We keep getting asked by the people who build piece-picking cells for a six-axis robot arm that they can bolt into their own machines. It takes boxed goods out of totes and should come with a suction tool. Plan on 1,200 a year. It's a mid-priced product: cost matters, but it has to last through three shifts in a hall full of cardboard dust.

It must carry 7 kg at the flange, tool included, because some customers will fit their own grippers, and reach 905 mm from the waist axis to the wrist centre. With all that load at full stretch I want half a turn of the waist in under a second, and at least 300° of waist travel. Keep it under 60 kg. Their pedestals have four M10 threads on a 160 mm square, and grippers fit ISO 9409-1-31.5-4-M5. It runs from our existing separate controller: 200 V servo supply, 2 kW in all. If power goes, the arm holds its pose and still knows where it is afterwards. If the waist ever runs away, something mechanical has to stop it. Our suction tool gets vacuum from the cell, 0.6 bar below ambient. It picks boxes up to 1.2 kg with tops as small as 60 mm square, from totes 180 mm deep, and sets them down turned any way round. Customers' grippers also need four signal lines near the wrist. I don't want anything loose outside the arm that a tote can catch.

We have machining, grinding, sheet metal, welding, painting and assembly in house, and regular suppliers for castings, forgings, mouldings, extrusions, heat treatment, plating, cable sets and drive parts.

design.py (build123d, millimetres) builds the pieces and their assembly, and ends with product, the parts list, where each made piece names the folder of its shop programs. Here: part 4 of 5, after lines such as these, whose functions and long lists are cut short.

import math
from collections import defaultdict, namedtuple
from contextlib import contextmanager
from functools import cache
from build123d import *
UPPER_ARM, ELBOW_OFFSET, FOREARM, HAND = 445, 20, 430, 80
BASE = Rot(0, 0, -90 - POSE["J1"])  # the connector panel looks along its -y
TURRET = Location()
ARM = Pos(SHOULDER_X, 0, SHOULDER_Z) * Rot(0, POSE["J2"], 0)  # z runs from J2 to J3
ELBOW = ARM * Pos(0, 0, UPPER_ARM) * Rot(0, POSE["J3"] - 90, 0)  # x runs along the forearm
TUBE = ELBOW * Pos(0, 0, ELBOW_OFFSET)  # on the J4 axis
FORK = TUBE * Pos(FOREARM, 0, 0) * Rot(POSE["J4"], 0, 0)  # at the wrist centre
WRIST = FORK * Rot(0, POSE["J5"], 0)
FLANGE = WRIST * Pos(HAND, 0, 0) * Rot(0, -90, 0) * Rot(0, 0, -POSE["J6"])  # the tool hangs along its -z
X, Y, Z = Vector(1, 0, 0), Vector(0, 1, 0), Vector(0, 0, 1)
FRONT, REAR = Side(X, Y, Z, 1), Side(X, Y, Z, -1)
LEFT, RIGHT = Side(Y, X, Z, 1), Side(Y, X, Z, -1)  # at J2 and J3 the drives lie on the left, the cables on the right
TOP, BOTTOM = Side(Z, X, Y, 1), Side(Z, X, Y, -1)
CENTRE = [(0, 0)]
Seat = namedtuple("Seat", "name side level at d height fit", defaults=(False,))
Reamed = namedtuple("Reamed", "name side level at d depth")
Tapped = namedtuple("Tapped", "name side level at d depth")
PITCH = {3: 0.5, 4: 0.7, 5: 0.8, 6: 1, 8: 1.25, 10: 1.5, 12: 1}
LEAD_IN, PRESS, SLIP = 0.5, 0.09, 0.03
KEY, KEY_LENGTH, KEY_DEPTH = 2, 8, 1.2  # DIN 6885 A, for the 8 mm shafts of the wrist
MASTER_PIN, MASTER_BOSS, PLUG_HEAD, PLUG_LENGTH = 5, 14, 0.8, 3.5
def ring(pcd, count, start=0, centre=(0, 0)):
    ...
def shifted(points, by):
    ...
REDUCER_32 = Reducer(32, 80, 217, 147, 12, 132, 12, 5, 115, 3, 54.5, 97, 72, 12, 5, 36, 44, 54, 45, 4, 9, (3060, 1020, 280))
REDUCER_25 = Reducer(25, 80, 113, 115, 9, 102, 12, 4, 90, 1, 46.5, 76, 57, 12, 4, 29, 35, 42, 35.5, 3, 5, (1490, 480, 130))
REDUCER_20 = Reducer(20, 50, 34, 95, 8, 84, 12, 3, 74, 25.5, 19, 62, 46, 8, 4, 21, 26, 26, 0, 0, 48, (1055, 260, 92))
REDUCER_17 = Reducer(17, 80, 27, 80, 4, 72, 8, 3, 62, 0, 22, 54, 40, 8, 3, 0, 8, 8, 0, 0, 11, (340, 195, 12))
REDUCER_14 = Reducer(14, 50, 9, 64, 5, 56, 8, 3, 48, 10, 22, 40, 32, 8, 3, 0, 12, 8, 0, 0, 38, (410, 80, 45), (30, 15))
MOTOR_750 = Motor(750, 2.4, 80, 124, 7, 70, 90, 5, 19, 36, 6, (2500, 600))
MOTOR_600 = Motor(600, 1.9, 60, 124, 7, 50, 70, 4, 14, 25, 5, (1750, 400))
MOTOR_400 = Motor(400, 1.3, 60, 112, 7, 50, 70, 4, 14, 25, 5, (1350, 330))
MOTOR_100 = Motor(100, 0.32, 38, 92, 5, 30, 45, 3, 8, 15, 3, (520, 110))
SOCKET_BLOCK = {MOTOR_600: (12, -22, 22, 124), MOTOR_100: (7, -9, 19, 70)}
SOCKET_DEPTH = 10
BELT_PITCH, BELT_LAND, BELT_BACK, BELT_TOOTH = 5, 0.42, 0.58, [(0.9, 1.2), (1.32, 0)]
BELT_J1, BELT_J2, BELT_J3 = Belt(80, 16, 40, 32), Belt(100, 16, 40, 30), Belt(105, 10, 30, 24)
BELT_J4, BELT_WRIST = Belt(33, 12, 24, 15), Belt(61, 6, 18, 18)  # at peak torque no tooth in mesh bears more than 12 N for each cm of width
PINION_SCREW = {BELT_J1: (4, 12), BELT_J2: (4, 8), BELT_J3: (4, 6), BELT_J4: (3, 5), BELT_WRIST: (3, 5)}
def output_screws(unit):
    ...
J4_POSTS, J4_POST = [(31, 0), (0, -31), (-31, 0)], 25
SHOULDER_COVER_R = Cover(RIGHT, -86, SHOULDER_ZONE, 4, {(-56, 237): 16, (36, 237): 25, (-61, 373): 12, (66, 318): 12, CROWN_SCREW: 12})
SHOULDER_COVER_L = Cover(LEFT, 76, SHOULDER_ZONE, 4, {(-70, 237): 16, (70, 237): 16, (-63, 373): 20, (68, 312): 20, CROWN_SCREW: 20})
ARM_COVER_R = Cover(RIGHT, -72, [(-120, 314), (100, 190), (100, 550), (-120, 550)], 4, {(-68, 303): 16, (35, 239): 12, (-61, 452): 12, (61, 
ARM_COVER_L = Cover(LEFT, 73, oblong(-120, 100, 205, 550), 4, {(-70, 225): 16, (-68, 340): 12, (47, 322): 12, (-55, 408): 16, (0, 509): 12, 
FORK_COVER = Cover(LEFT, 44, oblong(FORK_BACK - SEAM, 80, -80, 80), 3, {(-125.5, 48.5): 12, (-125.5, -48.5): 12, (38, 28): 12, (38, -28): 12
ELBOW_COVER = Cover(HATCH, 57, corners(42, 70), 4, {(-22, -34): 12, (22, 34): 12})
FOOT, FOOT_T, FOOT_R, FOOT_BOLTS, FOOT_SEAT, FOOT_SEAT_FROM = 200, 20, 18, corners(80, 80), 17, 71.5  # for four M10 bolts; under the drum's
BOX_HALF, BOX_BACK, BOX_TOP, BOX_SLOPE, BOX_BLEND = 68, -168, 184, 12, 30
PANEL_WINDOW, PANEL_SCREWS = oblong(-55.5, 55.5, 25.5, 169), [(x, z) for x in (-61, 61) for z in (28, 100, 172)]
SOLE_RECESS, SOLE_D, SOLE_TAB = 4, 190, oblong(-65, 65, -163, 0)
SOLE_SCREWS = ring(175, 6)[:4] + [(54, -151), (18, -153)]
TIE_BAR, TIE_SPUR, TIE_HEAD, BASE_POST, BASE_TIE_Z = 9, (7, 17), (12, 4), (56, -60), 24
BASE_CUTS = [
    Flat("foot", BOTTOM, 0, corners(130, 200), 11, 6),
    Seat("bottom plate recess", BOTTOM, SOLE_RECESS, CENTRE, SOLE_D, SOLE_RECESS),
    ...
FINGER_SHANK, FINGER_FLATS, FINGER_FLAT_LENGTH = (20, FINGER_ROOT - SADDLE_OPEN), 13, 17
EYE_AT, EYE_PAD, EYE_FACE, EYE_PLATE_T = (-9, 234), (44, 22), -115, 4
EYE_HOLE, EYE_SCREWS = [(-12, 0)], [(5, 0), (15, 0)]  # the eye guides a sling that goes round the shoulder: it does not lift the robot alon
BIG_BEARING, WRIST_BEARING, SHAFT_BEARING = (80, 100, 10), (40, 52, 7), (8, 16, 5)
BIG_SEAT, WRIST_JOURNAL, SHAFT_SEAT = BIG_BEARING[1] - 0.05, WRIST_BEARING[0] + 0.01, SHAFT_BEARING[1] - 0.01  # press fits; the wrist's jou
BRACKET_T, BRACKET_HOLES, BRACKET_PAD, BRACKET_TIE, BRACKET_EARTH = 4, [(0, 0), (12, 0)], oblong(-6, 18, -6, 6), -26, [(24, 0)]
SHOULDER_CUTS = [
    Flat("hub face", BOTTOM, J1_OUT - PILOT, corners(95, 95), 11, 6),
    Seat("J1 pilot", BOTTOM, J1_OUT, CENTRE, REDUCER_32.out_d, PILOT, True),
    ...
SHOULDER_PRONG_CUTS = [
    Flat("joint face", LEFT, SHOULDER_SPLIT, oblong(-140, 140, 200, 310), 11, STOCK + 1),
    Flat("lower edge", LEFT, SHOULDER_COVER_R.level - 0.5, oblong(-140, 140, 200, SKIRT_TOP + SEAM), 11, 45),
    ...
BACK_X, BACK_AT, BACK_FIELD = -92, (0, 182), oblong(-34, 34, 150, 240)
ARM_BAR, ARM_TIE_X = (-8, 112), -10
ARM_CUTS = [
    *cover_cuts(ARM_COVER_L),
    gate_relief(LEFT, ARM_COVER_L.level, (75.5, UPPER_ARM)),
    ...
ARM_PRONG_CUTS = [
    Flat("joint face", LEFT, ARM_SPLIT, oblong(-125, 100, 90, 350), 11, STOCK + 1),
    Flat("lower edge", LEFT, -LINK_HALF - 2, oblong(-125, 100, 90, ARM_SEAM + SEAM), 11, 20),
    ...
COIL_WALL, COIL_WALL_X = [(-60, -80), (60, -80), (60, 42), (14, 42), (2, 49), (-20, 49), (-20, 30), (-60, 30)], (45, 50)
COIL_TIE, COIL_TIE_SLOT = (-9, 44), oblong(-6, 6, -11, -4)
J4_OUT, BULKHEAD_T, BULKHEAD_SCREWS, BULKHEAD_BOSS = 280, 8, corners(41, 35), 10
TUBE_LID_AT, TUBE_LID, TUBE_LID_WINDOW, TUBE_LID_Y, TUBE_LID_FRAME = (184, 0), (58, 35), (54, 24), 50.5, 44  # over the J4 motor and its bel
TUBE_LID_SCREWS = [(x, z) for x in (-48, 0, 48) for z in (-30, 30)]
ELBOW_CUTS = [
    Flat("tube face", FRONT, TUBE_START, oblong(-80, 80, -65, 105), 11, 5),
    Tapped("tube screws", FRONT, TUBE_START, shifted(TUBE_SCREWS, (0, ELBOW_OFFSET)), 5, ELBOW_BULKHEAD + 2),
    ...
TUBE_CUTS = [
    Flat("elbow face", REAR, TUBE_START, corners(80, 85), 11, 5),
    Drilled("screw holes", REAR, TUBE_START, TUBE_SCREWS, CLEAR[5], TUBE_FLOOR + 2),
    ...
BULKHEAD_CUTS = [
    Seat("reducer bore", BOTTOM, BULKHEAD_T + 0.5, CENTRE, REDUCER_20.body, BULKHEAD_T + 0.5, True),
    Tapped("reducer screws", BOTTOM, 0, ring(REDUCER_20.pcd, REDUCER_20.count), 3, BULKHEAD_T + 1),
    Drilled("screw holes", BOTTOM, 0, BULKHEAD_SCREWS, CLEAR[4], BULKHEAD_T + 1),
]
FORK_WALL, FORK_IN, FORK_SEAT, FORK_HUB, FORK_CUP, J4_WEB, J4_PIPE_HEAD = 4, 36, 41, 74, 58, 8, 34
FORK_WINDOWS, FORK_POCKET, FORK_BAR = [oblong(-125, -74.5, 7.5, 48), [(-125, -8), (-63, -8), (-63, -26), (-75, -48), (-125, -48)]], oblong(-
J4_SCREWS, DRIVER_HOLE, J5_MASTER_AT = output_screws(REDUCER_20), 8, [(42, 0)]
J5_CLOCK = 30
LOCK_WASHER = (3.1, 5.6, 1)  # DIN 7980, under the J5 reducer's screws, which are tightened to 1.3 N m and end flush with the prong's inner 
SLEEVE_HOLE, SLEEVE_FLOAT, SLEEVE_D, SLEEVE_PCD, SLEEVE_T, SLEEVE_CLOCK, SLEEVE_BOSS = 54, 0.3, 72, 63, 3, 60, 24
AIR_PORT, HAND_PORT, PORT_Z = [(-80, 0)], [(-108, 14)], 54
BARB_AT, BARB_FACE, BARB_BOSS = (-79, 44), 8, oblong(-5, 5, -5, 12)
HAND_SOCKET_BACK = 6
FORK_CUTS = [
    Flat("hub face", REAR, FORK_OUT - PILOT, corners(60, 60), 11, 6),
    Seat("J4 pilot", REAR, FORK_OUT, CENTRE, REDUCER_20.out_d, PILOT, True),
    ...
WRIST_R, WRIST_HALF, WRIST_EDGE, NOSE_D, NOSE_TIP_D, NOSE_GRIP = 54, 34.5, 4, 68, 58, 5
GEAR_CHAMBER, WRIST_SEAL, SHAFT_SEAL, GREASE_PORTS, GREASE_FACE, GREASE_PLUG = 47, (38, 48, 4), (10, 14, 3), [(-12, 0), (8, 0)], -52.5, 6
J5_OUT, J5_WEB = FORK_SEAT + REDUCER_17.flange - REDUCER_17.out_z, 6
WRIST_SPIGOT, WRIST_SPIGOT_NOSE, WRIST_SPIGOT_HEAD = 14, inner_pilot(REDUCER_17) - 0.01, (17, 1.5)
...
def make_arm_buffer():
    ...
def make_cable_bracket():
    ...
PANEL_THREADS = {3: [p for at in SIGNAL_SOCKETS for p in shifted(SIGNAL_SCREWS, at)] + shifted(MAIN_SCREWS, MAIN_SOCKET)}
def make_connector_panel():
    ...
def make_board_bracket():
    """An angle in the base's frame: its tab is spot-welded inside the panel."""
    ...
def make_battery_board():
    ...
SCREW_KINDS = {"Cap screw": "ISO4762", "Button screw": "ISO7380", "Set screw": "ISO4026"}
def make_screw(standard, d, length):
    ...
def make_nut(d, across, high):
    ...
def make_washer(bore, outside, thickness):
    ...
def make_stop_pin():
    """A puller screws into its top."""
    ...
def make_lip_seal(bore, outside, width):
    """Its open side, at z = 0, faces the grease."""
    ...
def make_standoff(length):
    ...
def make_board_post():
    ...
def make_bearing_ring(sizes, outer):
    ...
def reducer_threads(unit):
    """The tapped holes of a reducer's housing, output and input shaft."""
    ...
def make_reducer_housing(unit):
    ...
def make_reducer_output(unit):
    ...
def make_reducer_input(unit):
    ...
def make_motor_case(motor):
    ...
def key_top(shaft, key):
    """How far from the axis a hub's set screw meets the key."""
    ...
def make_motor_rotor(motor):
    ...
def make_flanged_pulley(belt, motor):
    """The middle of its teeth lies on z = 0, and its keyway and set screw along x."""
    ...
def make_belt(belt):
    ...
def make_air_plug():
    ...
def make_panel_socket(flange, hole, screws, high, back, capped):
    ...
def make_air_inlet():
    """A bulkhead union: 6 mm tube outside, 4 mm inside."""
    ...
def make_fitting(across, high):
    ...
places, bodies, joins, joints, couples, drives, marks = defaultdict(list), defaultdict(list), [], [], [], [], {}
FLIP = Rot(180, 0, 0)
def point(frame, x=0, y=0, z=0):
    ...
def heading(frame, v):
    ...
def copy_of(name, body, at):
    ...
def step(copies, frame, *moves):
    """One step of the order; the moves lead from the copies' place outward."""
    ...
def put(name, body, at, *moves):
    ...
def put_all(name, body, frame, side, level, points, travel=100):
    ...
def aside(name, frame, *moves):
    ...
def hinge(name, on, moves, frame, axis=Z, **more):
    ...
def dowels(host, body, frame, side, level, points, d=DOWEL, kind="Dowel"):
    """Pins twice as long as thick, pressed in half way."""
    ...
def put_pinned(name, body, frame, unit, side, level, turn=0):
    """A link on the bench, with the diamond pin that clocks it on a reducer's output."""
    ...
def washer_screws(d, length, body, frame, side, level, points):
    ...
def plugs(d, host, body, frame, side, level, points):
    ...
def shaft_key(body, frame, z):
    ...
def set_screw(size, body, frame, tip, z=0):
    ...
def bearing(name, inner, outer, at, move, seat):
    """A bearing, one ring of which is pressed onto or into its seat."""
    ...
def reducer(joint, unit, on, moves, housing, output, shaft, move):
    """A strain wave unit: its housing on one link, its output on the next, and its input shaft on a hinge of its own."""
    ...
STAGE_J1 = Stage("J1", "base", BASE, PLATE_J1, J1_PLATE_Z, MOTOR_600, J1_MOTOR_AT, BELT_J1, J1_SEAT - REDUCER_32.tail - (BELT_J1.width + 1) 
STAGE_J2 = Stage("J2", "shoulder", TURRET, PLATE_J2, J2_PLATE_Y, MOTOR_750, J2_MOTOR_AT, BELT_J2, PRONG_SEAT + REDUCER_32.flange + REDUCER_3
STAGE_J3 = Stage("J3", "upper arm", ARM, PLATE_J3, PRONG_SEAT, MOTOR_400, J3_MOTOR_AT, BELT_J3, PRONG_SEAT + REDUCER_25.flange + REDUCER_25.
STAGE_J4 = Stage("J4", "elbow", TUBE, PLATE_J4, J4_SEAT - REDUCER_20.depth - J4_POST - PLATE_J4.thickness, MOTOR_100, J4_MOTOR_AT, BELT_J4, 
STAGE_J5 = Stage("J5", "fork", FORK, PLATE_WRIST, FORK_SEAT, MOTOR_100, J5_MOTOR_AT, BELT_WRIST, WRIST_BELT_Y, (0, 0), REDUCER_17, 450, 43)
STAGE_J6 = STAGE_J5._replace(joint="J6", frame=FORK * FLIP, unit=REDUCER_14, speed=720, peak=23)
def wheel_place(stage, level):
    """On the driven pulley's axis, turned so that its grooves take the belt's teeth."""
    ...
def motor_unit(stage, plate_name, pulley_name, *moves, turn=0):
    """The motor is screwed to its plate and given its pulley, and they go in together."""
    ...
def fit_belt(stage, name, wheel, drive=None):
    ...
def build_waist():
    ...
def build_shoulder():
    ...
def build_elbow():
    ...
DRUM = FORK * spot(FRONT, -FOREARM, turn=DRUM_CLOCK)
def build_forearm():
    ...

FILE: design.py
def build_wrist():
    unit, seat, right = REDUCER_17, FORK_SEAT + REDUCER_17.flange, FORK * spot(RIGHT, 0, turn=SLEEVE_CLOCK)
    with aside("wrist housing", FORK, 150 * X):  # it lies in the fork before the reducer goes through the prong
        put_pinned("Wrist housing", "wrist", WRIST, unit, LEFT, J5_OUT)
        joins.append([put("Wrist spigot", "wrist", WRIST * spot(RIGHT, J5_OUT - J5_WEB)), "Wrist housing-1", "press"])
        joins.append([put("Wrist seal", "wrist", WRIST * spot(RIGHT, -WRIST_SEAL_Y)), "Wrist housing-1", "press"])
    reducer("J5", unit, "fork", "wrist", FORK * spot(RIGHT, seat, turn=J5_CLOCK), WRIST * spot(RIGHT, seat), wheel_place(STAGE_J5, seat) * FLIP, -100 * Z)
    for name, level in (("Lock washer", seat), ("Cap screw M3x10", seat + LOCK_WASHER[2])):
        put_all(name, "fork", FORK, LEFT, level, ring(unit.pcd, unit.count, J5_CLOCK))
    put_all("Cap screw M3x12", "wrist", WRIST, RIGHT, J5_OUT - J5_WEB, output_screws(unit))
    shaft, on_key = wheel_place(STAGE_J6, 0), key_top(SHAFT_BEARING[0], KEY)
    with aside("cross shaft", right, 100 * Z):
        put("Wrist sleeve", "fork", right)
        bearing("Wrist bearing", "fork", "wrist", right * Pos(0, 0, WRIST_BEARING_Y), -40 * Z, "Wrist sleeve-1")
        joins.append([put("Shaft seal", "fork", right * Pos(0, 0, CROSS_SHAFT_COLLAR[0] + 1), -40 * Z), "Wrist sleeve-1", "press"])
        bearing("Shaft bearing", "cross shaft", "fork", right * Pos(0, 0, CROSS_BEARING_Y), -40 * Z, "Wrist sleeve-1")
        put("Cross shaft", "cross shaft", shaft)
        bearing("Shaft bearing", "cross shaft", "fork", right * Pos(0, 0, SLEEVE_END - SHAFT_BEARING[2]), 40 * Z, "Wrist sleeve-1")
        put("Shim pack", "cross shaft", shaft * Pos(0, 0, BEVEL_BACK), -40 * Z)
        for z in (BEVEL_KEY_Z, WRIST_PULLEY_Y):
            shaft_key("cross shaft", shaft, z)
        gear = put("Bevel gear", "cross shaft", shaft, -40 * Z)
        set_screw((3, 4), "cross shaft", shaft, on_key, BEVEL_SCREW_Z)
        j6_wheel = put("Wrist pulley", "cross shaft", shaft * Pos(0, 0, WRIST_PULLEY_Y))
        set_screw((3, 5), "cross shaft", shaft, on_key, WRIST_PULLEY_Y)
    washer_screws(3, 8, "fork", right, TOP, FORK_SEAT + SLEEVE_T, ring(SLEEVE_PCD, 4))
    plugs(MASTER_PIN, "Fork-1", "fork", FORK, RIGHT, -FORK_COVER.level, J5_MASTER_AT)
    unit, nose = REDUCER_14, WRIST * spot(FRONT, J6_SEAT)
    mesh = Plane(WRIST).x_dir.get_signed_angle(Plane(shaft).x_dir, Plane(shaft).z_dir)
    pinion = WRIST * spot(FRONT, 0, turn=180 - mesh + 180 / BEVEL_TEETH)
    with aside("J6 drive", WRIST, 100 * X):
        reducer("J6", unit, "wrist", "flange", nose * Rot(0, 0, 180 / unit.count), FLANGE * FLIP * Pos(0, 0, J6_SEAT - HAND) * Rot(0, 0, FLANGE_PIN_TURN), pinion * Pos(0, 0, J6_SEAT), 100 * Z)
        put("Gear shim", "J6 input", pinion * Pos(0, 0, BEVEL_BACK), -40 * Z)
        shaft_key("J6 input", pinion, BEVEL_KEY_Z)
        couples.append({"follows": "cross shaft", "drive": "J6 input", "ratio": -1, "between": [gear, put("Bevel gear", "J6 input", pinion, -40 * Z)]})
        set_screw((3, 4), "J6 input", pinion, on_key, BEVEL_SCREW_Z)
    put("Wrist nose", "wrist", nose)
    put_all("Cap screw M3x16", "wrist", nose, TOP, unit.flange + NOSE_GRIP, NOSE_SCREWS)
    put_all("Grease plug", "wrist", WRIST, REAR, GREASE_FACE, GREASE_PORTS, 30)
    with aside("tool flange", FLANGE, -50 * Z):
        put_pinned("Tool flange", "flange", FLANGE, unit, TOP, FLANGE_T, FLANGE_PIN_TURN)
        dowels("Tool flange-1", "flange", FLANGE, BOTTOM, 1, FLANGE_DOWEL)
    put_all("Cap screw M3x12", "flange", FLANGE, BOTTOM, FLANGE_CUTS[0].level, FLANGE_SCREWS)
    hub = wheel_place(STAGE_J5, WRIST_PULLEY_Y)
    shaft_key("J5 input", hub, 0)
    j5_wheel = put("Wrist pulley", "J5 input", hub)
    set_screw((3, 5), "J5 input", hub, on_key)
    hinge("J5", "fork", "wrist", FORK, Y)
    hinge("J6", "wrist", "flange", FLANGE, -Z)
    hinge("cross shaft", "wrist", "cross shaft", right * Pos(0, 0, WRIST_HALF))  # its turn is counted from the wrist, but its bearings sit in the fork's sleeve
    motor_unit(STAGE_J5, "Wrist motor plate", "Wrist motor pulley", 150 * Y)
    motor_unit(STAGE_J6, "Wrist motor plate", "Wrist motor pulley", 150 * Y)
    fit_belt(STAGE_J5, "Wrist belt", j5_wheel)
    fit_belt(STAGE_J6, "Wrist belt", j6_wheel, "cross shaft")
    drives[-1]["with"] = "J5"  # the J6 motor also turns once with each turn of J5, which the couples leave out


PANEL_FRAME = BASE * spot(RIGHT, BOX_BACK)
BOARD_X = BOARD_BRACKET_X + PANEL_T - BOARD_POST[1]


def build_panel():
    # The panel is wired, and its cells are changed, while it is drawn out on the harness's loop; here it stays in place
    with aside("connector panel", BASE, -200 * Y):
        put("Connector panel", "base", PANEL_FRAME)
        joins.append([put("Board bracket", "base", BASE, 50 * Y), "Connector panel-1", "weld"])
        holes = shifted(BOARD_HOLES, BOARD_AT)
        posts = step([copy_of("Board post", "base", BASE * spot(REAR, BOARD_BRACKET_X + PANEL_T, p)) for p in holes], BASE, 40 * X)
        joins.extend([post, "Board bracket-1", "press"] for post in posts)  # self-clinching
        for name, points in (("Signal socket", SIGNAL_SOCKETS), ("Machine socket", [MAIN_SOCKET])):
            put_all(name, "base", PANEL_FRAME, TOP, PANEL_T, points)
        put_all("Button screw M3x6", "base", PANEL_FRAME, TOP, PANEL_T + SOCKET_FLANGE_T, PANEL_THREADS[3])
        put_all("Air inlet", "base", PANEL_FRAME, TOP, PANEL_T, AIR_INLETS)
        put_all("Air inlet nut", "base", PANEL_FRAME, BOTTOM, 0, AIR_INLETS, 30)
        joins.append([put("Air plug", "base", PANEL_FRAME * spot(BOTTOM, PANEL_T - AIR_BACK, AIR_INLETS[1]), 30 * Z), "Air inlet-2", "press"])
        put_all("Button screw M4x12", "base", PANEL_FRAME, TOP, PANEL_T, EARTH_AT)
        put_all("Earth washer", "base", PANEL_FRAME, BOTTOM, 0, EARTH_AT, 30)
        put_all("Earth nut", "base", PANEL_FRAME, BOTTOM, -EARTH_WASHER[2], EARTH_AT, 30)
        put_all("Earth nut", "base", PANEL_FRAME, BOTTOM, -EARTH_WASHER[2] - EARTH_NUT[2] - EARTH_RING, EARTH_AT, 30)  # clamps the earth wire's ring
        put("Battery board", "base", BASE * spot(REAR, BOARD_X, BOARD_AT), 10 * Z, 150 * X)
        put_all("Button screw M3x6", "base", BASE, REAR, BOARD_X - BOARD_T, holes, 12)


AIR_ELBOW = FORK * spot(TOP, PORT_Z, AIR_PORT[0], FITTING_TURN)


def close_up():
    # Each belt is tensioned behind one cover, lid or plate; that of J1 from below, with the robot off its pedestal; for a new one the arm's harness is unplugged under the covers and drawn out.
    # For a new J4 motor, fork and J4 drive come out as one, while the coil pays out: with the fork's covers off, a key reaches the bulkhead's screws.
    # For a new J4 belt the wrist's plugs are then drawn back through the pipe, and the drum is taken off.
    for name, body, frame, cover in (("Right shoulder cover", "shoulder", TURRET, SHOULDER_COVER_R), ("Left shoulder cover", "shoulder", TURRET, SHOULDER_COVER_L),
                                     ("Right arm cover", "upper arm", ARM, ARM_COVER_R), ("Left arm cover", "upper arm", ARM, ARM_COVER_L), ("Elbow cover", "elbow", ELBOW, ELBOW_COVER),
                                     ("Fork cover", "fork", FORK, FORK_COVER), ("Fork cover", "fork", FORK * FLIP, FORK_COVER)):
        out = cover.side.axis * cover.side.sign * 80
        put(name, body, frame, out)
        step([copy_of(f"Cap screw M{cover.screw}x{length}", body, frame * spot(cover.side, screw_seat(cover, p), p)) for p, length in cover.screws.items()], frame, out)
    joins.append([put("Thread cap", "upper arm", ARM * spot(REAR, BACK_X, BACK_AT)), "Upper arm-1", "press"])
    tube_lid, eye = TUBE * spot(LEFT, TUBE_LID_Y, TUBE_LID_AT), spot(RIGHT, EYE_FACE, EYE_AT)
    put("Forearm lid", "elbow", tube_lid)
    put_all("Lid screw", "elbow", tube_lid, TOP, SHEET_T, TUBE_LID_SCREWS)
    put("Lifting plate", "shoulder", eye)
    put_all("Cap screw M5x12", "shoulder", eye, TOP, EYE_PLATE_T, EYE_SCREWS)
    put_all("Eye bolt", "shoulder", eye, TOP, EYE_PLATE_T, EYE_HOLE)
    put("Elbow air fitting", "fork", AIR_ELBOW)
    put("Bottom plate", "base", BASE * Pos(0, 0, SOLE_RECESS - SHEET_T), -50 * Z)
    put_all("Button screw M3x6", "base", BASE, BOTTOM, SOLE_RECESS - SHEET_T, SOLE_SCREWS, 30)
    put_all("Button screw M4x8", "base", PANEL_FRAME, TOP, PANEL_T, PANEL_SCREWS)
    for x, y in FOOT_BOLTS:  # drawn as far as the pedestal's face
        put("Foot bolt", "base", BASE * Pos(x, y, FOOT_SEAT), 36 * Z, math.copysign(100, x) * X)
    put_all("Machine plug", "base", PANEL_FRAME, TOP, PANEL_T, [MAIN_SOCKET])  # its cable to the controller is left off


HEAD = FLANGE * Rot(0, 0, HEAD_TURN)
ROD_AIR = FLANGE * spot(RIGHT, HOLDER_PORT_FACE, HOLDER_PORT)


def build_tool():
    put("Rod holder", "flange", FLANGE, -50 * Z)
    put_all("Cap screw M5x12", "flange", FLANGE, BOTTOM, -HOLDER_T, FLANGE_THREADS)
    put("Rod air fitting", "flange", ROD_AIR)
    put("Suction rod", "flange", FLANGE * Pos(0, 0, MANIFOLD_Z), -50 * Z)
    with aside("suction head", HEAD, -50 * Z):
        put("Manifold bottom", "flange", HEAD * Pos(0, 0, STEM_Z))
        put("Manifold gasket", "flange", HEAD * Pos(0, 0, STEM_Z + MANIFOLD_BOTTOM))
        put("Manifold top", "flange", HEAD * Pos(0, 0, MANIFOLD_Z - MANIFOLD_TOP))
        put_all("Cap screw M3x16", "flange", HEAD, TOP, MANIFOLD_Z - MANIFOLD_WELL, MANIFOLD_SCREWS)
        for name, at in (("Cup stem", Pos(0, 0, STEM_Z)), ("Restrictor", Pos(0, 0, STEM_Z - STEM_LENGTH + RESTRICTOR_Z) * FLIP), ("Suction cup", Pos(0, 0, STEM_Z - STEM_LENGTH))):
            step([copy_of(name, "flange", HEAD * Pos(*p) * at) for p in STEMS], HEAD, -40 * Z)
    put("Carton", "flange", HEAD * Pos(*CARTON_AT, CUP_Z), -40 * Z)  # only the vacuum holds it


def build_robot():
    for stage in (build_waist, build_panel, build_shoulder, build_elbow, build_forearm, build_wrist, close_up, build_tool):
        stage()

# ================================================================ wiring but for the two air tubes outside
# The controller stands in a cabinet of its own, with the six servo amplifiers, the brake outputs, the fuses of all rails and the stop circuit that cuts them.
# Rails at the machine socket: 200 V three-phase from each amplifier, 24 V 2 A for the brakes, 5 V 0.5 A for the encoders, and earth.
# Each motor has a row of its contacts: U, V, W, PE and the brake pair; the encoder line has the last column, furthest from the phases.
# The encoders hang on one screened RS-485 bus, which the battery board branches to J1, and to J2 to J6 in a chain. The controller earths its screen
# and terminates one end; the J6 encoder's 120 ohm is switched across the other.
# The supply pair is thicker the more encoders it feeds: at 60 C, wires and contacts lose 0.2 V, and the last encoder gets 4.8 V.
# The battery board gives the encoders 3.6 V, under 1 mA, while the controller is off.
# Four hand lines run from the first signal socket to the fork. The other two sockets and the second air inlet are closed
# Plug, wire size and amps of each motor:
MOTOR_LEADS = {"J1": ("Micro-Fit 2x3", 20, 4), "J2": ("Mini-Fit 2x3", 20, 4.4), "J3": ("Micro-Fit 2x3", 22, 2.6), "J4": ("JST PA 6", 24, 1), "J5": ("JST PA 6", 24, 1), "J6": ("JST PA 6", 24, 1)}
CONTACT_PITCH, CONTACT_ROW, BRAKE_AMPS, ENCODER_AMPS, HAND_AMPS = 4.2, 7, 0.3, 0.08, 0.5
ENCODER_SUPPLY = {1: (0.14, 3.4), 2: (0.25, 3.6), 3: (0.34, 3.8)}  # for so many encoders or more: mm2 of the supply pair, and the cable's diameter
HOSE = {"kind": "PU hose 4x2.5", "d": 4}
# The forearm's harness plugs into the arm's under the right arm cover: kind and place of each pair.
PARTING = {"power": ("Micro-Fit 2x9", (-18, -80, 296)), "signal": ("Micro-Fit 2x5", (8, -80, 292)), "air": ("fitting", (-38, -80, 292))}


def end(copy, by, frame, at, out, row=None):
    return {**({"on": copy} if copy else {}), "by": by, "at": point(frame, *at), "out": heading(frame, out), **({"row": heading(frame, row)} if row else {})}


def tie(copy, frame, at, along):
    return {"tie": copy, **breakout(frame, at, along)}


def breakout(frame, at, along):
    return {"at": point(frame, *at), "along": heading(frame, Vector(along).normalized())}


def way(frame, *points):
    return [point(frame, *p) for p in points]


def coil(start, finish, r, turns):
    """Eight points to a turn round the J4 axis, from its top toward the left."""
    count = round(8 * turns)
    return [point(TUBE * Rot(-45 * k, 0, 0), start + (finish - start) * k / count, 0, r) for k in range(2, count + 1)]


def braided(*via):
    return {"via": list(via), "cover": "braid"}


def motor_ends(*stages, **more):
    ends = {}
    for stage in stages:
        motor, copy = stage.motor, next(drive["by"][0] for drive in drives if drive["joint"] == stage.joint)
        if motor in SOCKET_BLOCK:
            high, left, right, back = SOCKET_BLOCK[motor]
            z, out = (SOCKET_DEPTH - back, Z) if stage is STAGE_J1 else (-back, -Z)
            sockets = [((motor.square + high) / 2, left + share * (right - left), z) for share in (0.74, 0.23)]
        else:
            sockets, out = [(side * 12, -motor.square / 3.5, -motor.length) for side in (1, -1)], -Z
        for name, plug, at in zip(("motor", "encoder"), (MOTOR_LEADS[stage.joint][0], "DF11 2x6"), sockets):
            ends[f"{stage.joint} {name}"] = end(copy, plug, marks[stage.joint], at, out, Y) | more
    return ends


def leads(cores, start, first, finish, last):
    """Wires from neighbouring pins to neighbouring pins."""
    return [[net, f"{start}.{first + k}", f"{finish}.{last + k}", f"AWG{size} PTFE flex 600 V {colour}", amps] for k, (net, size, colour, amps) in enumerate(cores)]


def motor_leads(joint, *pins):
    _, gauge, amps = MOTOR_LEADS[joint]
    phases = [(f"{joint}_{phase}", gauge, colour, amps) for phase, colour in zip("UVW", ("red", "white", "black"))]
    return leads([*phases, ("PE", gauge, "green-yellow", 0), (f"{joint}_BRAKE+", 26, "yellow", BRAKE_AMPS), (f"{joint}_BRAKE-", 26, "grey", BRAKE_AMPS)], *pins)


def hand_leads(*pins):
    return leads([(f"HAND{k}", 28, colour, HAND_AMPS) for k, colour in enumerate(("brown", "white", "blue", "black"), 1)], *pins)


def encoder_cable(start, finish, encoders, pins=range(7, 13)):
    """It arrives on its plug's first pins, and leaves an encoder from the other six."""
    supply, d = ENCODER_SUPPLY[min(encoders, 3)]
    cores = [("+5V", f"red {supply} mm2", ENCODER_AMPS * encoders), ("GND", f"black {supply} mm2", ENCODER_AMPS * encoders), ("SD+", "blue", 0.05), ("SD-", "white", 0.05), ("BAT", "orange", 0.001), ("SCREEN", "grey", 0)]
    used = [(pin, core) for pin, core in zip(pins, cores) if pin]
    return {"kind": "6x0.14 PTFE screened twisted pair robot cable", "d": d, "from": start, "to": finish,
            "cores": [[net, str(pin), str(k), colour, amps] for k, (pin, (net, colour, amps)) in enumerate(used, 1)]}


def arm_harness():
    """From the panel to the J3 motor; it is tied inside the upper arm before the arm's prong closes it."""
    brackets, rows, spare = places["Cable bracket"], range(1, 6 * CONTACT_ROW, CONTACT_ROW), 6 * CONTACT_ROW
    wires = [["PE", f"socket.{spare + k}", f"{name}.1", "AWG18 PTFE flex 600 V green-yellow"] for k, name in enumerate(("earth", "shoulder earth", "arm earth"), 3)]
    for k, (joint, first) in enumerate(zip(MOTOR_LEADS, rows)):
        wires += motor_leads(joint, "socket", first, *((f"{joint} motor", 1) if k < 3 else ("power", 6 * (k - 3) + 1)))
    cables = [encoder_cable("socket", "bus in", 6, [CONTACT_ROW * row for row in (2, 3, 4, 5, 0, 6)]), encoder_cable("bus base", "J1 encoder", 1, range(1, 7)), encoder_cable("bus arm", "J2 encoder", 5, range(1, 7)),
              encoder_cable("J2 encoder", "J3 encoder", 4), encoder_cable("J3 encoder", "signal", 3), {**HOSE, "from": "air in", "to": "air"}]
    used = [int(wire[1].split(".")[1]) for wire in wires] + [int(core[1]) for core in cables[0]["cores"]]
    grid = shifted([((u - 3) * CONTACT_PITCH, (3 - v) * CONTACT_PITCH) for v in range(CONTACT_ROW) for u in range(CONTACT_ROW)], MAIN_SOCKET)
    ends = {"socket": end("Machine socket-1", "solder", PANEL_FRAME, (*MAIN_SOCKET, PANEL_T - MAIN_BACK), -Z) | {"pins": {str(k): point(PANEL_FRAME, *grid[k - 1], PANEL_T - MAIN_BACK) for k in sorted(used)}},
            "hand": end("Signal socket-1", "solder", PANEL_FRAME, (*SIGNAL_SOCKETS[0], PANEL_T - SIGNAL_BACK), -Z, X) | {"pitch": 3},
            "earth": end("Earth nut-1", "ring M4", PANEL_FRAME, (*EARTH_AT[0], -EARTH_WASHER[2] - EARTH_NUT[2]), X, -Z),
            "shoulder earth": end("Earth washer-2", "ring M4", brackets[0], (*BRACKET_EARTH[0], BRACKET_T + EARTH_WASHER[2]), Y, Z),
            "arm earth": end("Earth washer-3", "ring M4", brackets[1], (*BRACKET_EARTH[0], BRACKET_T + EARTH_WASHER[2]), -Y, Z) | {"after": "Earth washer-3"},
            "air in": end("Air inlet-1", "fitting", PANEL_FRAME, (*AIR_INLETS[0], PANEL_T - AIR_BACK), -Z),
            **{name: {"board": "Battery board-1", "ref": ref} for name, ref in (("bus in", "J1"), ("bus base", "J2"), ("bus arm", "J3"))},
            **{name: end(None, by, ARM, at, -Z, X) | {"mates": f"Forearm.{name}", "body": "upper arm"} for name, (by, at) in PARTING.items()},
            **motor_ends(STAGE_J1, STAGE_J2, STAGE_J3)}
    holds = {"box": breakout(BASE, (26, -122, 63), Y), "board": breakout(BASE, (16, -108, 92), Z),
             "base": tie("Base-1", BASE, (BASE_POST[0] - 11.5, BASE_POST[1] - 12, BASE_TIE_Z), Y),
             "shoulder": tie("Cable bracket-1", brackets[0], (BRACKET_TIE, 0, BRACKET_T + 6), Y),
             "arm": tie("Upper arm-1", ARM, (ARM_TIE_X, ARM_BAR[0] - 11.5, ARM_BAR[1] + 12), Z),
             "J3": breakout(ARM, (-22, -66, 226), (-0.15, -0.4, 0.9))}
    runs = [["socket", 41, "box"], ["box", 36, "board"], ["box", 110, *way(BASE, (18, -98, 80), (9, -108, 102), (14, -128, 113)), "bus in"], ["board", 34, "bus base"], ["box", 95, *way(BASE, (16, -92, 80), (12, -88, 102)), "bus arm"],
            {"via": ["box", 225, *way(BASE, (32, -96, 76), (40, -108, 98), (48, -140, 88), (50, -147, 55), (49, -122, 28)), "base"], "cover": "ties"},  # the loop lets the panel come out 110 mm
            ["board", 125, *way(BASE, (14, -122, 112), (10, -146, 122), (9, -130, 136)), "J1 motor"], ["board", 125, *way(BASE, (10, -122, 104), (8, -140, 112), (10, -120, 126), (9, -98, 136)), "J1 encoder"],
            ["board", 110, *way(BASE, (12, -150, 112)), "earth"], ["board", 95, *way(BASE, (16, -132, 140)), "air in"], ["board", 70, "hand"],
            braided("base", 425, *way(BASE, (28, -32, 13), (0, 0, 40), (0, 0, 115)), *way(TURRET, (-28, -8, 160), (-51, -22, 200), (-56, -55, 240), (-46, -84, 276)), "shoulder"),
            ["shoulder", 70, *way(TURRET, (12, -96, 275)), "J2 motor"], ["shoulder", 150, *way(TURRET, (14, -100, 274), (0, -98, 254)), "J2 encoder"],
            ["shoulder", 90, *way(TURRET, (-50, -96, 310)), "shoulder earth"],
            braided("shoulder", 306, *way(TURRET, (15, -96, 302), (28, -96, 345), (30, -82, 386)), *way(ARM, (0, -55, 0), (0, -22, 20), (-8, -18, 70)), "arm"),
            braided("arm", 125, "J3"), ["J3", 70, *way(ARM, (-5, -76, 258)), "J3 motor"], ["J3", 62, *way(ARM, (-18, -74, 258)), "J3 encoder"],
            ["J3", 66, "power"], ["J3", 75, "signal"], ["J3", 75, "air"], ["J3", 145, *way(ARM, (28, -80, 280)), "arm earth"]]
    return {"name": "Arm", "after": "J3 belt-1", "ends": ends, "holds": holds, "runs": runs, "wires": wires + hand_leads("hand", 1, "signal", 7), "cables": cables}


def forearm_harnesses():
    """From the arm cover to the wrist; it is tied inside the elbow before the tube goes on. In front of the tube its tail is threaded through drum and pipe,
    tied to the drum, and laid three times round it; then the J4 drive slides in."""
    hand_plug, in_fork, on_drum = (-69, -14, 24), {"after": "Inner air fitting-1"}, (DRUM_TIE[0], DRUM_D / 2 + 4.5, DRUM_TIE[1])
    ends = {**{name: end(None, by, ARM, at, Z, X) | {"mates": f"Arm.{name}", "body": "upper arm"} for name, (by, at) in PARTING.items()},
            "air out": end("Inner air fitting-1", "fitting", FORK, (BARB_AT[0], BARB_FACE + INNER_FITTING[1], BARB_AT[1]), Y) | in_fork,
            "hand": end(None, "PicoBlade 4", FORK, hand_plug, -Z, X) | {"mates": "Hand.plug", "body": "fork"} | in_fork,
            **motor_ends(STAGE_J4, after="@J4 drive"), **motor_ends(STAGE_J5, STAGE_J6, after="Wrist belt-2", keyed="coloured housings, labelled with their axis")}
    wires = [wire for k, joint in enumerate(("J4", "J5", "J6")) for wire in motor_leads(joint, "power", 6 * k + 1, f"{joint} motor", 1)] + hand_leads("signal", 7, "hand", 1)
    cables = [encoder_cable("signal", "J4 encoder", 3, range(1, 7)), encoder_cable("J4 encoder", "J5 encoder", 2), encoder_cable("J5 encoder", "J6 encoder", 1), {**HOSE, "from": "air", "to": "air out"}]
    holds = {"prong": tie("Cable bracket-2", places["Cable bracket"][1], (BRACKET_TIE, 0, BRACKET_T + 5), Y),
             "elbow": tie("Elbow-1", ELBOW, (COIL_WALL_X[1] + 5, *COIL_TIE), Y),
             "drum": tie("Cable drum-1", DRUM, on_drum, (1, 0, 0.05)) | {"after": "@J4 drive"},
             "fork": tie("Fork-1", FORK, (FORK_BAR[0], FORK_BAR[1] + 8.2, 0), X) | in_fork}
    to_encoder = [(-67, -22, 10), (-66, -43, 11), (-74, -56, 21)]
    runs = [["power", 52, "prong"], ["signal", 58, "prong"], ["air", 70, "prong"],
            braided("prong", 465, *way(ARM, (-5, -86, 400), (0, -78, 436)), *way(ELBOW, (-3, -50, 0), (-15, -18, -15), (-42, -10, 5), (-30, -22, 42), (5, -30, 56), (42, -24, 60)), "elbow"),  # a slack turn in the elbow takes up the twist of J3
            *[["elbow", 125, *way(TUBE, (57, 18, 33), (72, 34, 46), (100, 24, 48)), name] for name in ("J4 motor", "J4 encoder")],
            braided("elbow", 580, *coil(COIL_WALL_X[1] + 5, on_drum[2] - 3, 31, 2.875), "drum"),  # the coil takes up J4 by bending, not by twist
            braided("drum", 270, *way(DRUM, (14, 8, 89), (3, -4, 97), (0, 0, 150), (0, 0, J4_OUT)), "fork"),
            ["fork", 100, *way(FORK, (-82, 6, 2), (-68, 20, 14), (-67, 29, 28), (-74, 28, 39)), "air out"], ["fork", 55, "hand"],
            *[["fork", 99, *way(frame, (-80, -4, 2), (-68, -22, 18), (-67, -38, 24), (-74, -47, 21)), f"{joint} motor"] for joint, frame in (("J5", FORK), ("J6", FORK * FLIP))],
            ["fork", 165, *way(FORK, (-80, -4, 2), *to_encoder), "J5 encoder"],
            ["J5 encoder", 215, *way(FORK, *to_encoder[::-1]), *way(FORK * FLIP, *to_encoder), "J6 encoder"]]
    socket = {"name": "Hand", "after": "Inner air fitting-1", "runs": [["socket", 70, *way(FORK, (-100, -10, 49), (-80, -14, 46)), "plug"]], "wires": hand_leads("socket", 1, "plug", 1),
              "ends": {"socket": end("Hand socket-1", "lead", FORK, (HAND_PORT[0][0], HAND_PORT[0][1] - 6, PORT_Z - HAND_SOCKET_BACK + 1), -Y, X),
                       "plug": end(None, "PicoBlade 4", FORK, hand_plug, Z, X) | {"mates": "Forearm.hand", "body": "fork"}}}
    return [{"name": "Forearm", "after": "Earth washer-3", "ends": ends, "holds": holds, "runs": runs, "wires": wires, "cables": cables}, socket]


def air_tubes():
    # The loop of the tool's tube is long enough to wind once round the rod's holder, either way, as J6 turns.
    tool = {"name": "Tool air", "ends": {"forearm": end("Elbow air fitting-1", "fitting", AIR_ELBOW, (FITTING_REACH, 0, FITTING_AXIS), X),
                                         "rod": end("Rod air fitting-1", "fitting", ROD_AIR, (0, 0, ROD_FITTING[1]), Z)},
            "runs": [["forearm", TOOL_TUBE, *way(FORK, (-110, -100, 45), (-70, -190, 50), (5, -228, 0), (50, -150, -85)), "rod"]], "cables": [{"kind": "yellow PU hose 4x2.5", "d": 4, "from": "forearm", "to": "rod"}]}
    supply = {"name": "Vacuum supply", "ends": {"panel": end("Air inlet-1", "fitting", PANEL_FRAME, (*AIR_INLETS[0], PANEL_T + AIR_HIGH), Z),
                                                "pump": {"by": "open", "at": point(PANEL_FRAME, 62, 12, 75), "out": heading(PANEL_FRAME, Y)}},
              "runs": [["panel", 195, point(PANEL_FRAME, 25, 140, 55), point(PANEL_FRAME, 56, 90, 70), "pump"]], "cables": [{"kind": "clear PU hose 6x4", "d": 6, "from": "panel", "to": "pump"}]}
    return [tool, supply]


# ================================================================ parts list
WHITE, BLACK, CAST, STEEL, SHEET, ALLOY = "#f1f1ee paint", "#17181a paint", "aluminium A356", "steel C45", "steel DC01", "aluminium 6061-T6"


def thread(male, d, start, end, pitch=None):
    return {"male": male, "d": d, "pitch": pitch or PITCH[d], "from": [0, 0, start], "to": [0, 0, end]}


def threads(cuts):
    return [{**thread(False, cut.d, 0, 0), "from": point(spot(cut.side, cut.level, p)), "to": point(spot(cut.side, cut.level, p), z=-cut.depth)}
            for cut in cuts if isinstance(cut, Tapped) for p in cut.at]


def made_pieces():
    pieces = {}
    for material, finish, names in (
            ("cast iron", WHITE, "Base"),
            (CAST, WHITE, "Shoulder, Shoulder prong, Upper arm, Arm prong, Elbow, Forearm tube, Fork"),
            (CAST, BLACK, "Wrist housing"),
            ("ABS", "#f1f1ee plastic", "Right shoulder cover, Left shoulder cover, Right arm cover, Left arm cover, Elbow cover, Fork cover"),
            (ALLOY, "aluminium", "Pulley 40 teeth, Pulley 30 teeth, Pulley 24 teeth, Bulkhead, Forearm cable pipe, Manifold top, Manifold bottom, Cup stem"),
            (ALLOY, BLACK, "Wrist nose"),
            (ALLOY, "#3b3839 paint", "Suction rod, Rod holder"),
            ("structural steel S355", "zinc steel", "J1 motor plate, J2 motor plate, J3 motor plate, J4 motor plate, Wrist motor plate, Pressure ring 32, Pressure ring 25, Half pressure ring"),
            ("structural steel S355", WHITE, "Stop finger"),
            ("acetal (POM)", "white plastic", "Waist cable pipe, Pipe hub, Cable drum"),
            (STEEL, "blackened steel", "Trunnion, Wrist sleeve, Wrist spigot, Cross shaft, Tool flange"),
            (SHEET, "zinc steel", "Bottom plate, Cable bracket, Connector panel, Board bracket, Lifting plate"),
            (SHEET, WHITE, "Window plate, Saddle plate, Forearm lid"),
            ("rubber NBR", "#dcdcd8 rubber", "Waist buffer, Arm buffer"),
            ("rubber NBR", "black rubber", "Manifold gasket"),
            ("FR4", "green plastic", "Battery board")):
        pieces.update({name: {"folder": name.lower().replace(" ", "_"), "material": material, "finish": finish} for name in names.split(", ")})
    for name, cuts in (("Base", BASE_CUTS), ("Rod holder", HOLDER_BORES), ("Manifold top", MANIFOLD_TOP_CUTS), ("Manifold bottom", MANIFOLD_BOTTOM_CUTS)):
        pieces[name]["threads"] = threads(cuts)
    pieces["Suction rod"]["threads"] = [thread(True, ROD_THREAD, 0, -ROD_END), thread(True, ROD_THREAD, ROD_LENGTH, ROD_LENGTH + ROD_END)]
    pieces["Cup stem"]["threads"] = [thread(True, STEM_THREAD, 0, STEM_END), *threads(STEM_BORES)]
    return pieces


def tolerances():
    """Close bands on pin holes, pilots and bearing seats; a casting with two dowels is measured from its joint face and these."""
    def band(d, z, size, ra=0.8):
        return {"at": [d / 2, 0, z], "size": size, "ra": ra}

    turned_bands = {
        "Trunnion": [band(BIG_BEARING[0] - SLIP, TRUNNION_END + 5, [-0.01, 0.02])],
        "Wrist sleeve": [band(WRIST_JOURNAL, WRIST_HALF - 3, [-0.008, 0.003]), band(WRIST_SEAL[0], BEVEL_BACK + 3, "h9", 0.4),
                         *(band(SHAFT_SEAT, z, [-0.008, 0.008]) for z in (CROSS_BEARING_Y + 3, SLEEVE_END - 3))],
        "Wrist spigot": [band(WRIST_SPIGOT_NOSE, -J5_WEB - 0.5, [-0.008, 0.008]), band(WRIST_SPIGOT + SLIP, -2, "js7", 1.6)],
        "Stop finger": [band(FINGER_SHANK[0] + SLIP, -10, [-0.005, 0.02], 1.6)],
        "Cross shaft": [band(SHAFT_SEAL[0], CROSS_SHAFT_COLLAR[0] + 3, "h9", 0.4), *(band(SHAFT_BEARING[0], z, "h5") for z in (CROSS_BEARING_Y + 3, SLEEVE_END - 3))],
        "Tool flange": [band(FLANGE_RECESS, 3, "H7", 1.6), band(FLANGE_D, 5, "h8", 1.6), band(FLANGE_SPIGOT - SLIP, FLANGE_T + 0.5, "js7", 1.6)],
        "Rod holder": [band(FLANGE_RECESS - SLIP, 2, "js7", 1.6)]}
    bands = {}
    for name, cuts in (("Base", BASE_CUTS), ("Shoulder", SHOULDER_CUTS), ("Shoulder prong", SHOULDER_PRONG_CUTS), ("Upper arm", ARM_CUTS), ("Arm prong", ARM_PRONG_CUTS),
                       ("Elbow", ELBOW_CUTS), ("Forearm tube", TUBE_CUTS), ("Bulkhead", BULKHEAD_CUTS), ("Fork", FORK_CUTS), ("Wrist housing", WRIST_CUTS),
                       ("Tool flange", FLANGE_CUTS), ("Trunnion", []), ("Wrist sleeve", []), ("Wrist spigot", []), ("Cross shaft", []), ("Rod holder", HOLDER_CUTS), ("Stop finger", [])):
        pins = [(spot(cut.side, cut.level, p), len(cut.at)) for cut in cuts if isinstance(cut, Reamed) for p in cut.at]
        pair = [pin for pin, count in pins if count == 2]
        bores = [{"at": point(spot(cut.side, cut.level, cut.at[0]), cut.d / 2, 0, cut.height / 2), "position": 0.02 if cut.name == "spigot bore" else 0.1, **({"size": "H7", "ra": 1.6} if cut.fit else {})}
                 for cut in cuts if isinstance(cut, Seat) and (cut.fit or cut.name in ("trunnion hole", "sleeve hole"))]
        bands[name] = {"general": "ISO 2768-mK", "features": bores + turned_bands.get(name, []) + [{"at": point(pin, z=-2), "size": "H7", "position": 0.04 if count == 2 else 0.06} for pin, count in pins],
                       **({"datums": [point(pair[0], 4), *(point(pin, z=-2) for pin in pair)]} if pair else {})}
    # The lengths that place the cross shaft's gear are measured from the faces on which the wrist's pieces seat.
    bands["Fork"]["datums"] = [[0, FORK_SEAT, REDUCER_17.body / 2 + 2], [0, FORK_SEAT - 3, REDUCER_17.body / 2]]
    bands["Fork"]["features"].append({"at": [0, -FORK_SEAT, SLEEVE_PCD / 2], "place": 0.05})
    bands["Wrist housing"]["datums"] = [[0, J5_OUT, WRIST_SPIGOT], [0, -WRIST_SEAT_Y - 3, WRIST_BEARING[1] / 2]]
    bands["Wrist sleeve"]["datums"] = [[SLEEVE_HOLE / 2 + 1, 0, FORK_SEAT], [WRIST_JOURNAL / 2, 0, WRIST_HALF - 3]]
    bands["Wrist sleeve"]["features"].append({"at": [(SHAFT_SEAL[1] + SHAFT_BEARING[1]) / 4, 0, CROSS_SHAFT_COLLAR[0]], "place": 0.05})
    return bands


def bought(name, material, finish, grams, *its_threads):
    return {"bought": name, "material": material, "finish": finish, "grams": grams, **({"threads": list(its_threads)} if its_threads else {})}


def bought_pieces():
    pieces = {name: {"bought": f"{SCREW_KINDS[name.split(' M')[0]]} {name.split()[-1]}", "finish": "blackened steel" if "Set" in name else "zinc steel"} for name in places if " screw M" in name}
    for unit in (REDUCER_32, REDUCER_25, REDUCER_20, REDUCER_17, REDUCER_14):
        name = f"strain wave reducer size {unit.size}, ratio {unit.ratio}, {'hollow shaft' if unit.bore else 'input shaft'} unit, {unit.torque} N m average, sealed, with crossed roller bearing"
        for part, grams, cuts in zip(("housing", "output", "input"), unit.grams, reducer_threads(unit)):
            pieces[f"Size {unit.size} reducer {part}"] = bought(name, "steel", "steel", grams, *threads(cuts))
    for motor in (MOTOR_750, MOTOR_600, MOTOR_400, MOTOR_100):
        name = f"AC servo motor 200 V {motor.watts} W, {motor.torque} N m, up to 6000 rpm, with keyed shaft, 24 V brake {motor.torque} N m and 17-bit absolute bus encoder with switchable terminator"
        pieces[f"Motor {motor.watts} W"], pieces[f"Rotor {motor.watts} W"] = bought(name, "steel", "black paint", motor.grams[0]), bought(name, "steel", "steel", motor.grams[1])
    for name, stage in (("J1", STAGE_J1), ("J2", STAGE_J2), ("J3", STAGE_J3), ("J4", STAGE_J4), ("Wrist", STAGE_J5)):
        belt, tip = stage.belt, tip_radius(stage.belt.pinion)
        pieces[name + " belt"] = bought(f"timing belt T5, {belt.width} wide, endless, {belt.teeth * BELT_PITCH} long, {belt.teeth} teeth", "rubber", "black rubber", round(belt.teeth * belt.width / 80)) | {"flexible": True}
        pieces[name + " motor pulley"] = bought(
            f"flanged timing pulley T5, {belt.pinion} teeth, for a {belt.width} mm belt, bore {stage.motor.shaft} with keyway", "aluminium", "aluminium", round(tip ** 2 * (belt.width + 3) / 140),
            *threads([Tapped("set screw", FRONT, tip, CENTRE, PINION_SCREW[belt][0], tip - stage.motor.shaft / 2)]))
    for name, title, grams in (("Support bearing", "thin section bearing 80 x 100 x 10, radial, sealed, 15 kN", 75), ("Wrist bearing", "thin section bearing 40 x 52 x 7, radial, sealed, clearance C3, 3.4 kN", 16)):
        pieces[name + " inner ring"] = pieces[name + " outer ring"] = bought(title, "steel", "steel", grams)
    pieces |= {name: {"bought": f"{standard} {name.split()[-1]}"} for name in places for kind, standard in (("Dowel pin", "ISO2338"), ("Washer", "ISO7089")) if name.startswith(kind)}
    pieces |= {name: bought(f"ribbed push-in plug for a {name.split()[-2]} mm hole, flat head", "TPE", "#f1f1ee plastic", 0.2) for name in places if name.startswith("Hole plug")}
    pieces |= {f"Diamond pin {d}x{2 * d}": bought(f"diamond locating pin {d} x {2 * d}, shank p6, hardened steel", "steel", "steel", round(d ** 3 / 100, 1)) for d in (3, 4, 5)}
    m5, tip = thread(True, 5, 0, -4), tip_radius(BELT_WRIST.wheel)
    return pieces | {
        "Shaft bearing inner ring": {"bought": "BEARING 688"}, "Shaft bearing outer ring": {"bought": "BEARING 688"},
        "Earth nut": {"bought": "ISO4032 M4"}, "Grease plug": {"bought": "ISO4026 M6x6", "finish": "blackened steel"},
        "Stop pin": bought("hardened dowel pin 14 m6 x 30 with puller thread, steel, ISO 8735", "steel", "steel", 32),
        "Parallel key": bought("parallel key DIN6885 A 2 x 2 x 8, steel C45", STEEL, "bright steel", 0.24),
        "Gear shim": bought("shim ring 8 x 14 x 0.5, DIN 988", "steel", "steel", 0.4),
        "Shim pack": bought("pack of shim rings 8 x 10, of 0.1, 0.2, 0.3 and 0.5, 1 thick as drawn", "steel", "steel", 0.2),
        "Wrist seal": bought("rotary shaft seal 38 x 48 x 4, single lip, nbr", "rubber", "black rubber", 5),
        "Shaft seal": bought("rotary shaft seal 10 x 14 x 3, single lip, fkm", "rubber", "black rubber", 0.5),
        "Wrist pulley": bought(f"timing pulley T5 without flanges, {BELT_WRIST.wheel} teeth, for a {BELT_WRIST.width} mm belt, bore 8 with keyway", "aluminium", "aluminium", 12,
                               *threads([Tapped("set screw", FRONT, tip, CENTRE, 3, tip - SHAFT_BEARING[0] / 2)])),
        "Foot bolt": bought("cap screw M10, class 12.9, that goes 18 deep into the cell's pedestal", "steel", "blackened steel", 33, thread(True, 10, 0, -FOOT_SEAT)) | {"hosted": True},
        "Lid screw": {"bought": "ISO7380 M3x6", "finish": WHITE},
        "Board post": {"bought": "STANDOFF M3x8"}, "Earth washer": bought("toothed lock washer M4, DIN 6797", "steel", "zinc steel", 0.1),
        "Lock washer": bought("lock washer M3 for cap screws, DIN 7980", "steel", "zinc steel", 0.1),
        "Motor post": bought("male-female hexagon standoff M3 x 25 + 6, 5.5 across flats, steel", "steel", "zinc steel", 5, thread(True, 3, 0, -6), thread(False, 3, J4_POST, J4_POST - STANDOFF_THREAD)),
        "Bevel gear": bought(f"mitre gear, module {BEVEL_MODULE}, {BEVEL_TEETH} teeth, bore 8 with keyway, case hardened and lapped, runs in a grease bath", "steel", "steel", 25,
                             *threads([Tapped("set screw", FRONT, BEVEL_HUB / 2, [(0, BEVEL_SCREW_Z)], 3, 5)])),
        "Eye bolt": bought("eye bolt M6, 75 kg, steel C15E, zinc-plated", "steel", "zinc steel", 45, thread(True, 6, 0, -13)),
        "Thread cap": bought("rectangular push-in bumper 30 x 22, stem 8", "rubber", "#8a8a8a rubber", 2),
        "Hand socket": bought("circular connector M12 A, 4 pins, panel socket with leads and cap, 30 V, 1.5 A", "aluminium", "#2e2e30 paint", 14, thread(True, 12, 0, -4)),
        "Air plug": bought("blanking plug for a 4 mm push-in fitting", "PBT", "#b9b9b4 plastic", 0.4),
        "Restrictor": bought(f"restrictor screw M5 x 4, orifice {RESTRICTOR_BORE}", "brass", "brass", 0.5, m5),
        "Signal socket": bought("flange socket for hand signals, shell 16, 4 contacts, 30 V 1.5 A, with blanking cap", "PA66", "black plastic", 12),
        "Machine socket": bought("flange socket for the motor and encoder cable, shell 40, 48 contacts, 250 V 13 A", "aluminium", "#55534d paint", 60, thread(True, 40, MAIN_HIGH, MAIN_HIGH - MAIN_THREAD, 1.5)),
        "Machine plug": bought("angled plug of the motor and encoder cable, shell 40, 48 contacts, 250 V 13 A", "aluminium", "#c4c1b9 paint", 240, thread(False, 40, MAIN_HIGH - MAIN_THREAD, MAIN_HIGH, 1.5)),
        "Air inlet": bought("bulkhead push-in union M14 x 1, 6 to 4 mm tube", "brass", "brass", 28, thread(True, 14, 0, -AIR_BACK, 1)),
        "Air inlet nut": bought("bulkhead nut M14 x 1", "brass", "brass", 4, thread(False, 14, 0, AIR_NUT[2], 1)),
        "Inner air fitting": bought("barbed hose fitting M5 for 4 x 2.5 tube", "brass", "nickel", 2, m5),
        "Rod air fitting": bought("push-in pneumatic fitting M5, 4 mm tube, straight, 10 bar", "brass", "nickel", 5, m5),
        "Elbow air fitting": bought("push-in elbow M5 for 4 mm tube, low miniature type", "PBT", "#b9b9b4 plastic", 5, m5),
        "Suction cup": bought("bellows suction cup 20 mm, 1.5 folds, 4 mm stroke, nitrile, M5 male, 11 N", "rubber NBR", "#1f8a5a rubber", 4, thread(True, 5, 0, CUP_STUD)),
        "Carton": {**bought("carton of goods 145 x 95 x 22", "cardboard", "white paper", 150), "prop": True},
    }


if __name__ == "__main__":
    build_robot()

    def copies(name, piece):
        return [(at, piece) for at in places[name]]

    assembly = Compound(children=[
        *[at * piece for at, piece in copies("Base", make_base())],  # Base
        *[at * piece for at, piece in copies("Size 32 reducer housing", make_reducer_housing(REDUCER_32))],  # Size 32 reducer housing
        *[at * piece for at, piece in copies("Size 32 reducer output", make_reducer_output(REDUCER_32))],  # Size 32 reducer output
        *[at * piece for at, piece in copies("Size 32 reducer input", make_reducer_input(REDUCER_32))],  # Size 32 reducer input
        *[at * piece for at, piece in copies("Pulley 40 teeth", make_pulley_40_teeth())],  # Pulley 40 teeth
        *[at * piece for at, piece in copies("Motor 600 W", make_motor_case(MOTOR_600))],  # Motor 600 W
        *[at * piece for at, piece in copies("Rotor 600 W", make_motor_rotor(MOTOR_600))],  # Rotor 600 W
        *[at * piece for at, piece in copies("J1 motor plate", make_j1_motor_plate())],  # J1 motor plate

        *[at * piece for at, piece in copies("J1 motor pulley", make_flanged_pulley(BELT_J1, STAGE_J1.motor))],  # J1 motor pulley
        *[at * piece for at, piece in copies("J1 belt", make_belt(BELT_J1))],  # J1 belt
        *[at * piece for at, piece in copies("Shoulder", make_shoulder())],  # Shoulder
        *[at * piece for at, piece in copies("Waist cable pipe", make_waist_cable_pipe())],  # Waist cable pipe
        *[at * piece for at, piece in copies("Stop pin", make_stop_pin())],  # Stop pin
        *[at * piece for at, piece in copies("Stop finger", make_stop_finger())],  # Stop finger
        *[at * piece for at, piece in copies("Waist buffer", make_waist_buffer())],  # Waist buffer
        *[at * piece for at, piece in copies("Arm buffer", make_arm_buffer())],  # Arm buffer
        *[at * piece for at, piece in copies("Pressure ring 32", make_pressure_ring_32())],  # Pressure ring 32
        *[at * piece for at, piece in copies("Connector panel", make_connector_panel())],  # Connector panel
        *[at * piece for at, piece in copies("Board bracket", make_board_bracket())],  # Board bracket
        *[at * piece for at, piece in copies("Board post", make_board_post())],  # Board post
        *[at * piece for at, piece in copies("Signal socket", make_panel_socket(SIGNAL_FLANGE, SIGNAL_HOLE, SIGNAL_SCREWS, SIGNAL_HIGH, SIGNAL_BACK, True))],  # Signal socket
        *[at * piece for at, piece in copies("Machine socket", make_panel_socket(MAIN_FLANGE, MAIN_HOLE, MAIN_SCREWS, MAIN_HIGH, MAIN_BACK, False))],  # Machine socket
        *[at * piece for at, piece in copies("Air inlet", make_air_inlet())],  # Air inlet
        *[at * piece for at, piece in copies("Air inlet nut", make_nut(*AIR_NUT))],  # Air inlet nut
        *[at * piece for at, piece in copies("Air plug", make_air_plug())],  # Air plug
        *[at * piece for at, piece in copies("Earth washer", make_washer(*EARTH_WASHER))],  # Earth washer
        *[at * piece for at, piece in copies("Earth nut", make_nut(*EARTH_NUT))],  # Earth nut
        *[at * piece for at, piece in copies("Battery board", make_battery_board())],  # Battery board
        *[at * piece for at, piece in copies("Motor 750 W", make_motor_case(MOTOR_750))],  # Motor 750 W
        *[at * piece for at, piece in copies("Rotor 750 W", make_motor_rotor(MOTOR_750))],  # Rotor 750 W
        *[at * piece for at, piece in copies("J2 motor plate", make_j2_motor_plate())],  # J2 motor plate
        *[at * piece for at, piece in copies("J2 motor pulley", make_flanged_pulley(BELT_J2, STAGE_J2.motor))],  # J2 motor pulley
        *[at * piece for at, piece in copies("Window plate", make_window_plate())],  # Window plate
        *[at * piece for at, piece in copies("J2 belt", make_belt(BELT_J2))],  # J2 belt
        *[at * piece for at, piece in copies("Saddle plate", make_saddle_plate())],  # Saddle plate
        *[at * piece for at, piece in copies("Upper arm", make_upper_arm())],  # Upper arm
        *[at * piece for at, piece in copies("Support bearing inner ring", make_bearing_ring(BIG_BEARING, False))],  # Support bearing inner ring
        *[at * piece for at, piece in copies("Support bearing outer ring", make_bearing_ring(BIG_BEARING, True))],  # Support bearing outer ring
        *[at * piece for at, piece in copies("Shoulder prong", make_shoulder_prong())],  # Shoulder prong
        *[at * piece for at, piece in copies("Trunnion", make_trunnion())],  # Trunnion
        *[at * piece for at, piece in copies("Cable bracket", make_cable_bracket())],  # Cable bracket
        *[at * piece for at, piece in copies("Motor 400 W", make_motor_case(MOTOR_400))],  # Motor 400 W
        *[at * piece for at, piece in copies("Rotor 400 W", make_motor_rotor(MOTOR_400))],  # Rotor 400 W
        *[at * piece for at, piece in copies("J3 motor plate", make_j3_motor_plate())],  # J3 motor plate
        *[at * piece for at, piece in copies("J3 motor pulley", make_flanged_pulley(BELT_J3, STAGE_J3.motor))],  # J3 motor pulley
        *[at * piece for at, piece in copies("Size 25 reducer housing", make_reducer_housing(REDUCER_25))],  # Size 25 reducer housing
        *[at * piece for at, piece in copies("Size 25 reducer output", make_reducer_output(REDUCER_25))],  # Size 25 reducer output
        *[at * piece for at, piece in copies("Size 25 reducer input", make_reducer_input(REDUCER_25))],  # Size 25 reducer input
        *[at * piece for at, piece in copies("Pulley 30 teeth", make_pulley_30_teeth())],  # Pulley 30 teeth
        *[at * piece for at, piece in copies("J3 belt", make_belt(BELT_J3))],  # J3 belt
        *[at * piece for at, piece in copies("Elbow", make_elbow())],  # Elbow
        *[at * piece for at, piece in copies("Pressure ring 25", make_pressure_ring_25())],  # Pressure ring 25
        *[at * piece for at, piece in copies("Arm prong", make_arm_prong())],  # Arm prong
        *[at * piece for at, piece in copies("Forearm tube", make_forearm_tube())],  # Forearm tube
        *[at * piece for at, piece in copies("Size 20 reducer housing", make_reducer_housing(REDUCER_20))],  # Size 20 reducer housing
        *[at * piece for at, piece in copies("Size 20 reducer output", make_reducer_output(REDUCER_20))],  # Size 20 reducer output
        *[at * piece for at, piece in copies("Size 20 reducer input", make_reducer_input(REDUCER_20))],  # Size 20 reducer input
        *[at * piece for at, piece in copies("Bulkhead", make_bulkhead())],  # Bulkhead
        *[at * piece for at, piece in copies("Pulley 24 teeth", make_pulley_24_teeth())],  # Pulley 24 teeth
        *[at * piece for at, piece in copies("Motor post", make_standoff(J4_POST))],  # Motor post
        *[at * piece for at, piece in copies("Motor 100 W", make_motor_case(MOTOR_100))],  # Motor 100 W
        *[at * piece for at, piece in copies("Rotor 100 W", make_motor_rotor(MOTOR_100))],  # Rotor 100 W
        *[at * piece for at, piece in copies("J4 motor plate", make_j4_motor_plate())],  # J4 motor plate
        *[at * piece for at, piece in copies("J4 motor pulley", make_flanged_pulley(BELT_J4, STAGE_J4.motor))],  # J4 motor pulley
        *[at * piece for at, piece in copies("J4 belt", make_belt(BELT_J4))],  # J4 belt
        *[at * piece for at, piece in copies("Fork", make_fork())],  # Fork
        *[at * piece for at, piece in copies("Forearm cable pipe", make_forearm_cable_pipe())],  # Forearm cable pipe
        *[at * piece for at, piece in copies("Pipe hub", make_pipe_hub())],  # Pipe hub
        *[at * piece for at, piece in copies("Cable drum", make_cable_drum())],  # Cable drum
        *[at * piece for at, piece in copies("Half pressure ring", make_half_pressure_ring())],  # Half pressure ring
        *[at * piece for at, piece in copies("Inner air fitting", make_fitting(*INNER_FITTING))],  # Inner air fitting
        *[at * piece for at, piece in copies("Size 17 reducer housing", make_reducer_housing(REDUCER_17))],  # Size 17 reducer housing
        *[at * piece for at, piece in copies("Size 17 reducer output", make_reducer_output(REDUCER_17))],  # Size 17 reducer output
        *[at * piece for at, piece in copies("Size 17 reducer input", make_reducer_input(REDUCER_17))],  # Size 17 reducer input
        *[at * piece for at, piece in copies("Wrist housing", make_wrist_housing())],  # Wrist housing
        *[at * piece for at, piece in copies("Wrist spigot", make_wrist_spigot())],  # Wrist spigot
        *[at * piece for at, piece in copies("Wrist seal", make_lip_seal(*WRIST_SEAL))],  # Wrist seal
        *[at * piece for at, piece in copies("Shaft seal", make_lip_seal(*SHAFT_SEAL))],  # Shaft seal
        *[at * piece for at, piece in copies("Grease plug", make_screw("ISO4026", GREASE_PLUG, GREASE_PLUG))],  # Grease plug
        *[at * piece for at, piece in copies("Wrist sleeve", make_wrist_sleeve())],  # Wrist sleeve
        *[at * piece for at, piece in copies("Wrist bearing inner ring", make_bearing_ring(WRIST_BEARING, False))],  # Wrist bearing inner ring
        *[at * piece for at, piece in copies("Wrist bearing outer ring", make_bearing_ring(WRIST_BEARING, True))],  # Wrist bearing outer ring
        *[at * piece for at, piece in copies("Shaft bearing inner ring", make_bearing_ring(SHAFT_BEARING, False))],  # Shaft bearing inner ring
        *[at * piece for at, piece in copies("Shaft bearing outer ring", make_bearing_ring(SHAFT_BEARING, True))],  # Shaft bearing outer ring
        *[at * piece for at, piece in copies("Cross shaft", make_cross_shaft())],  # Cross shaft
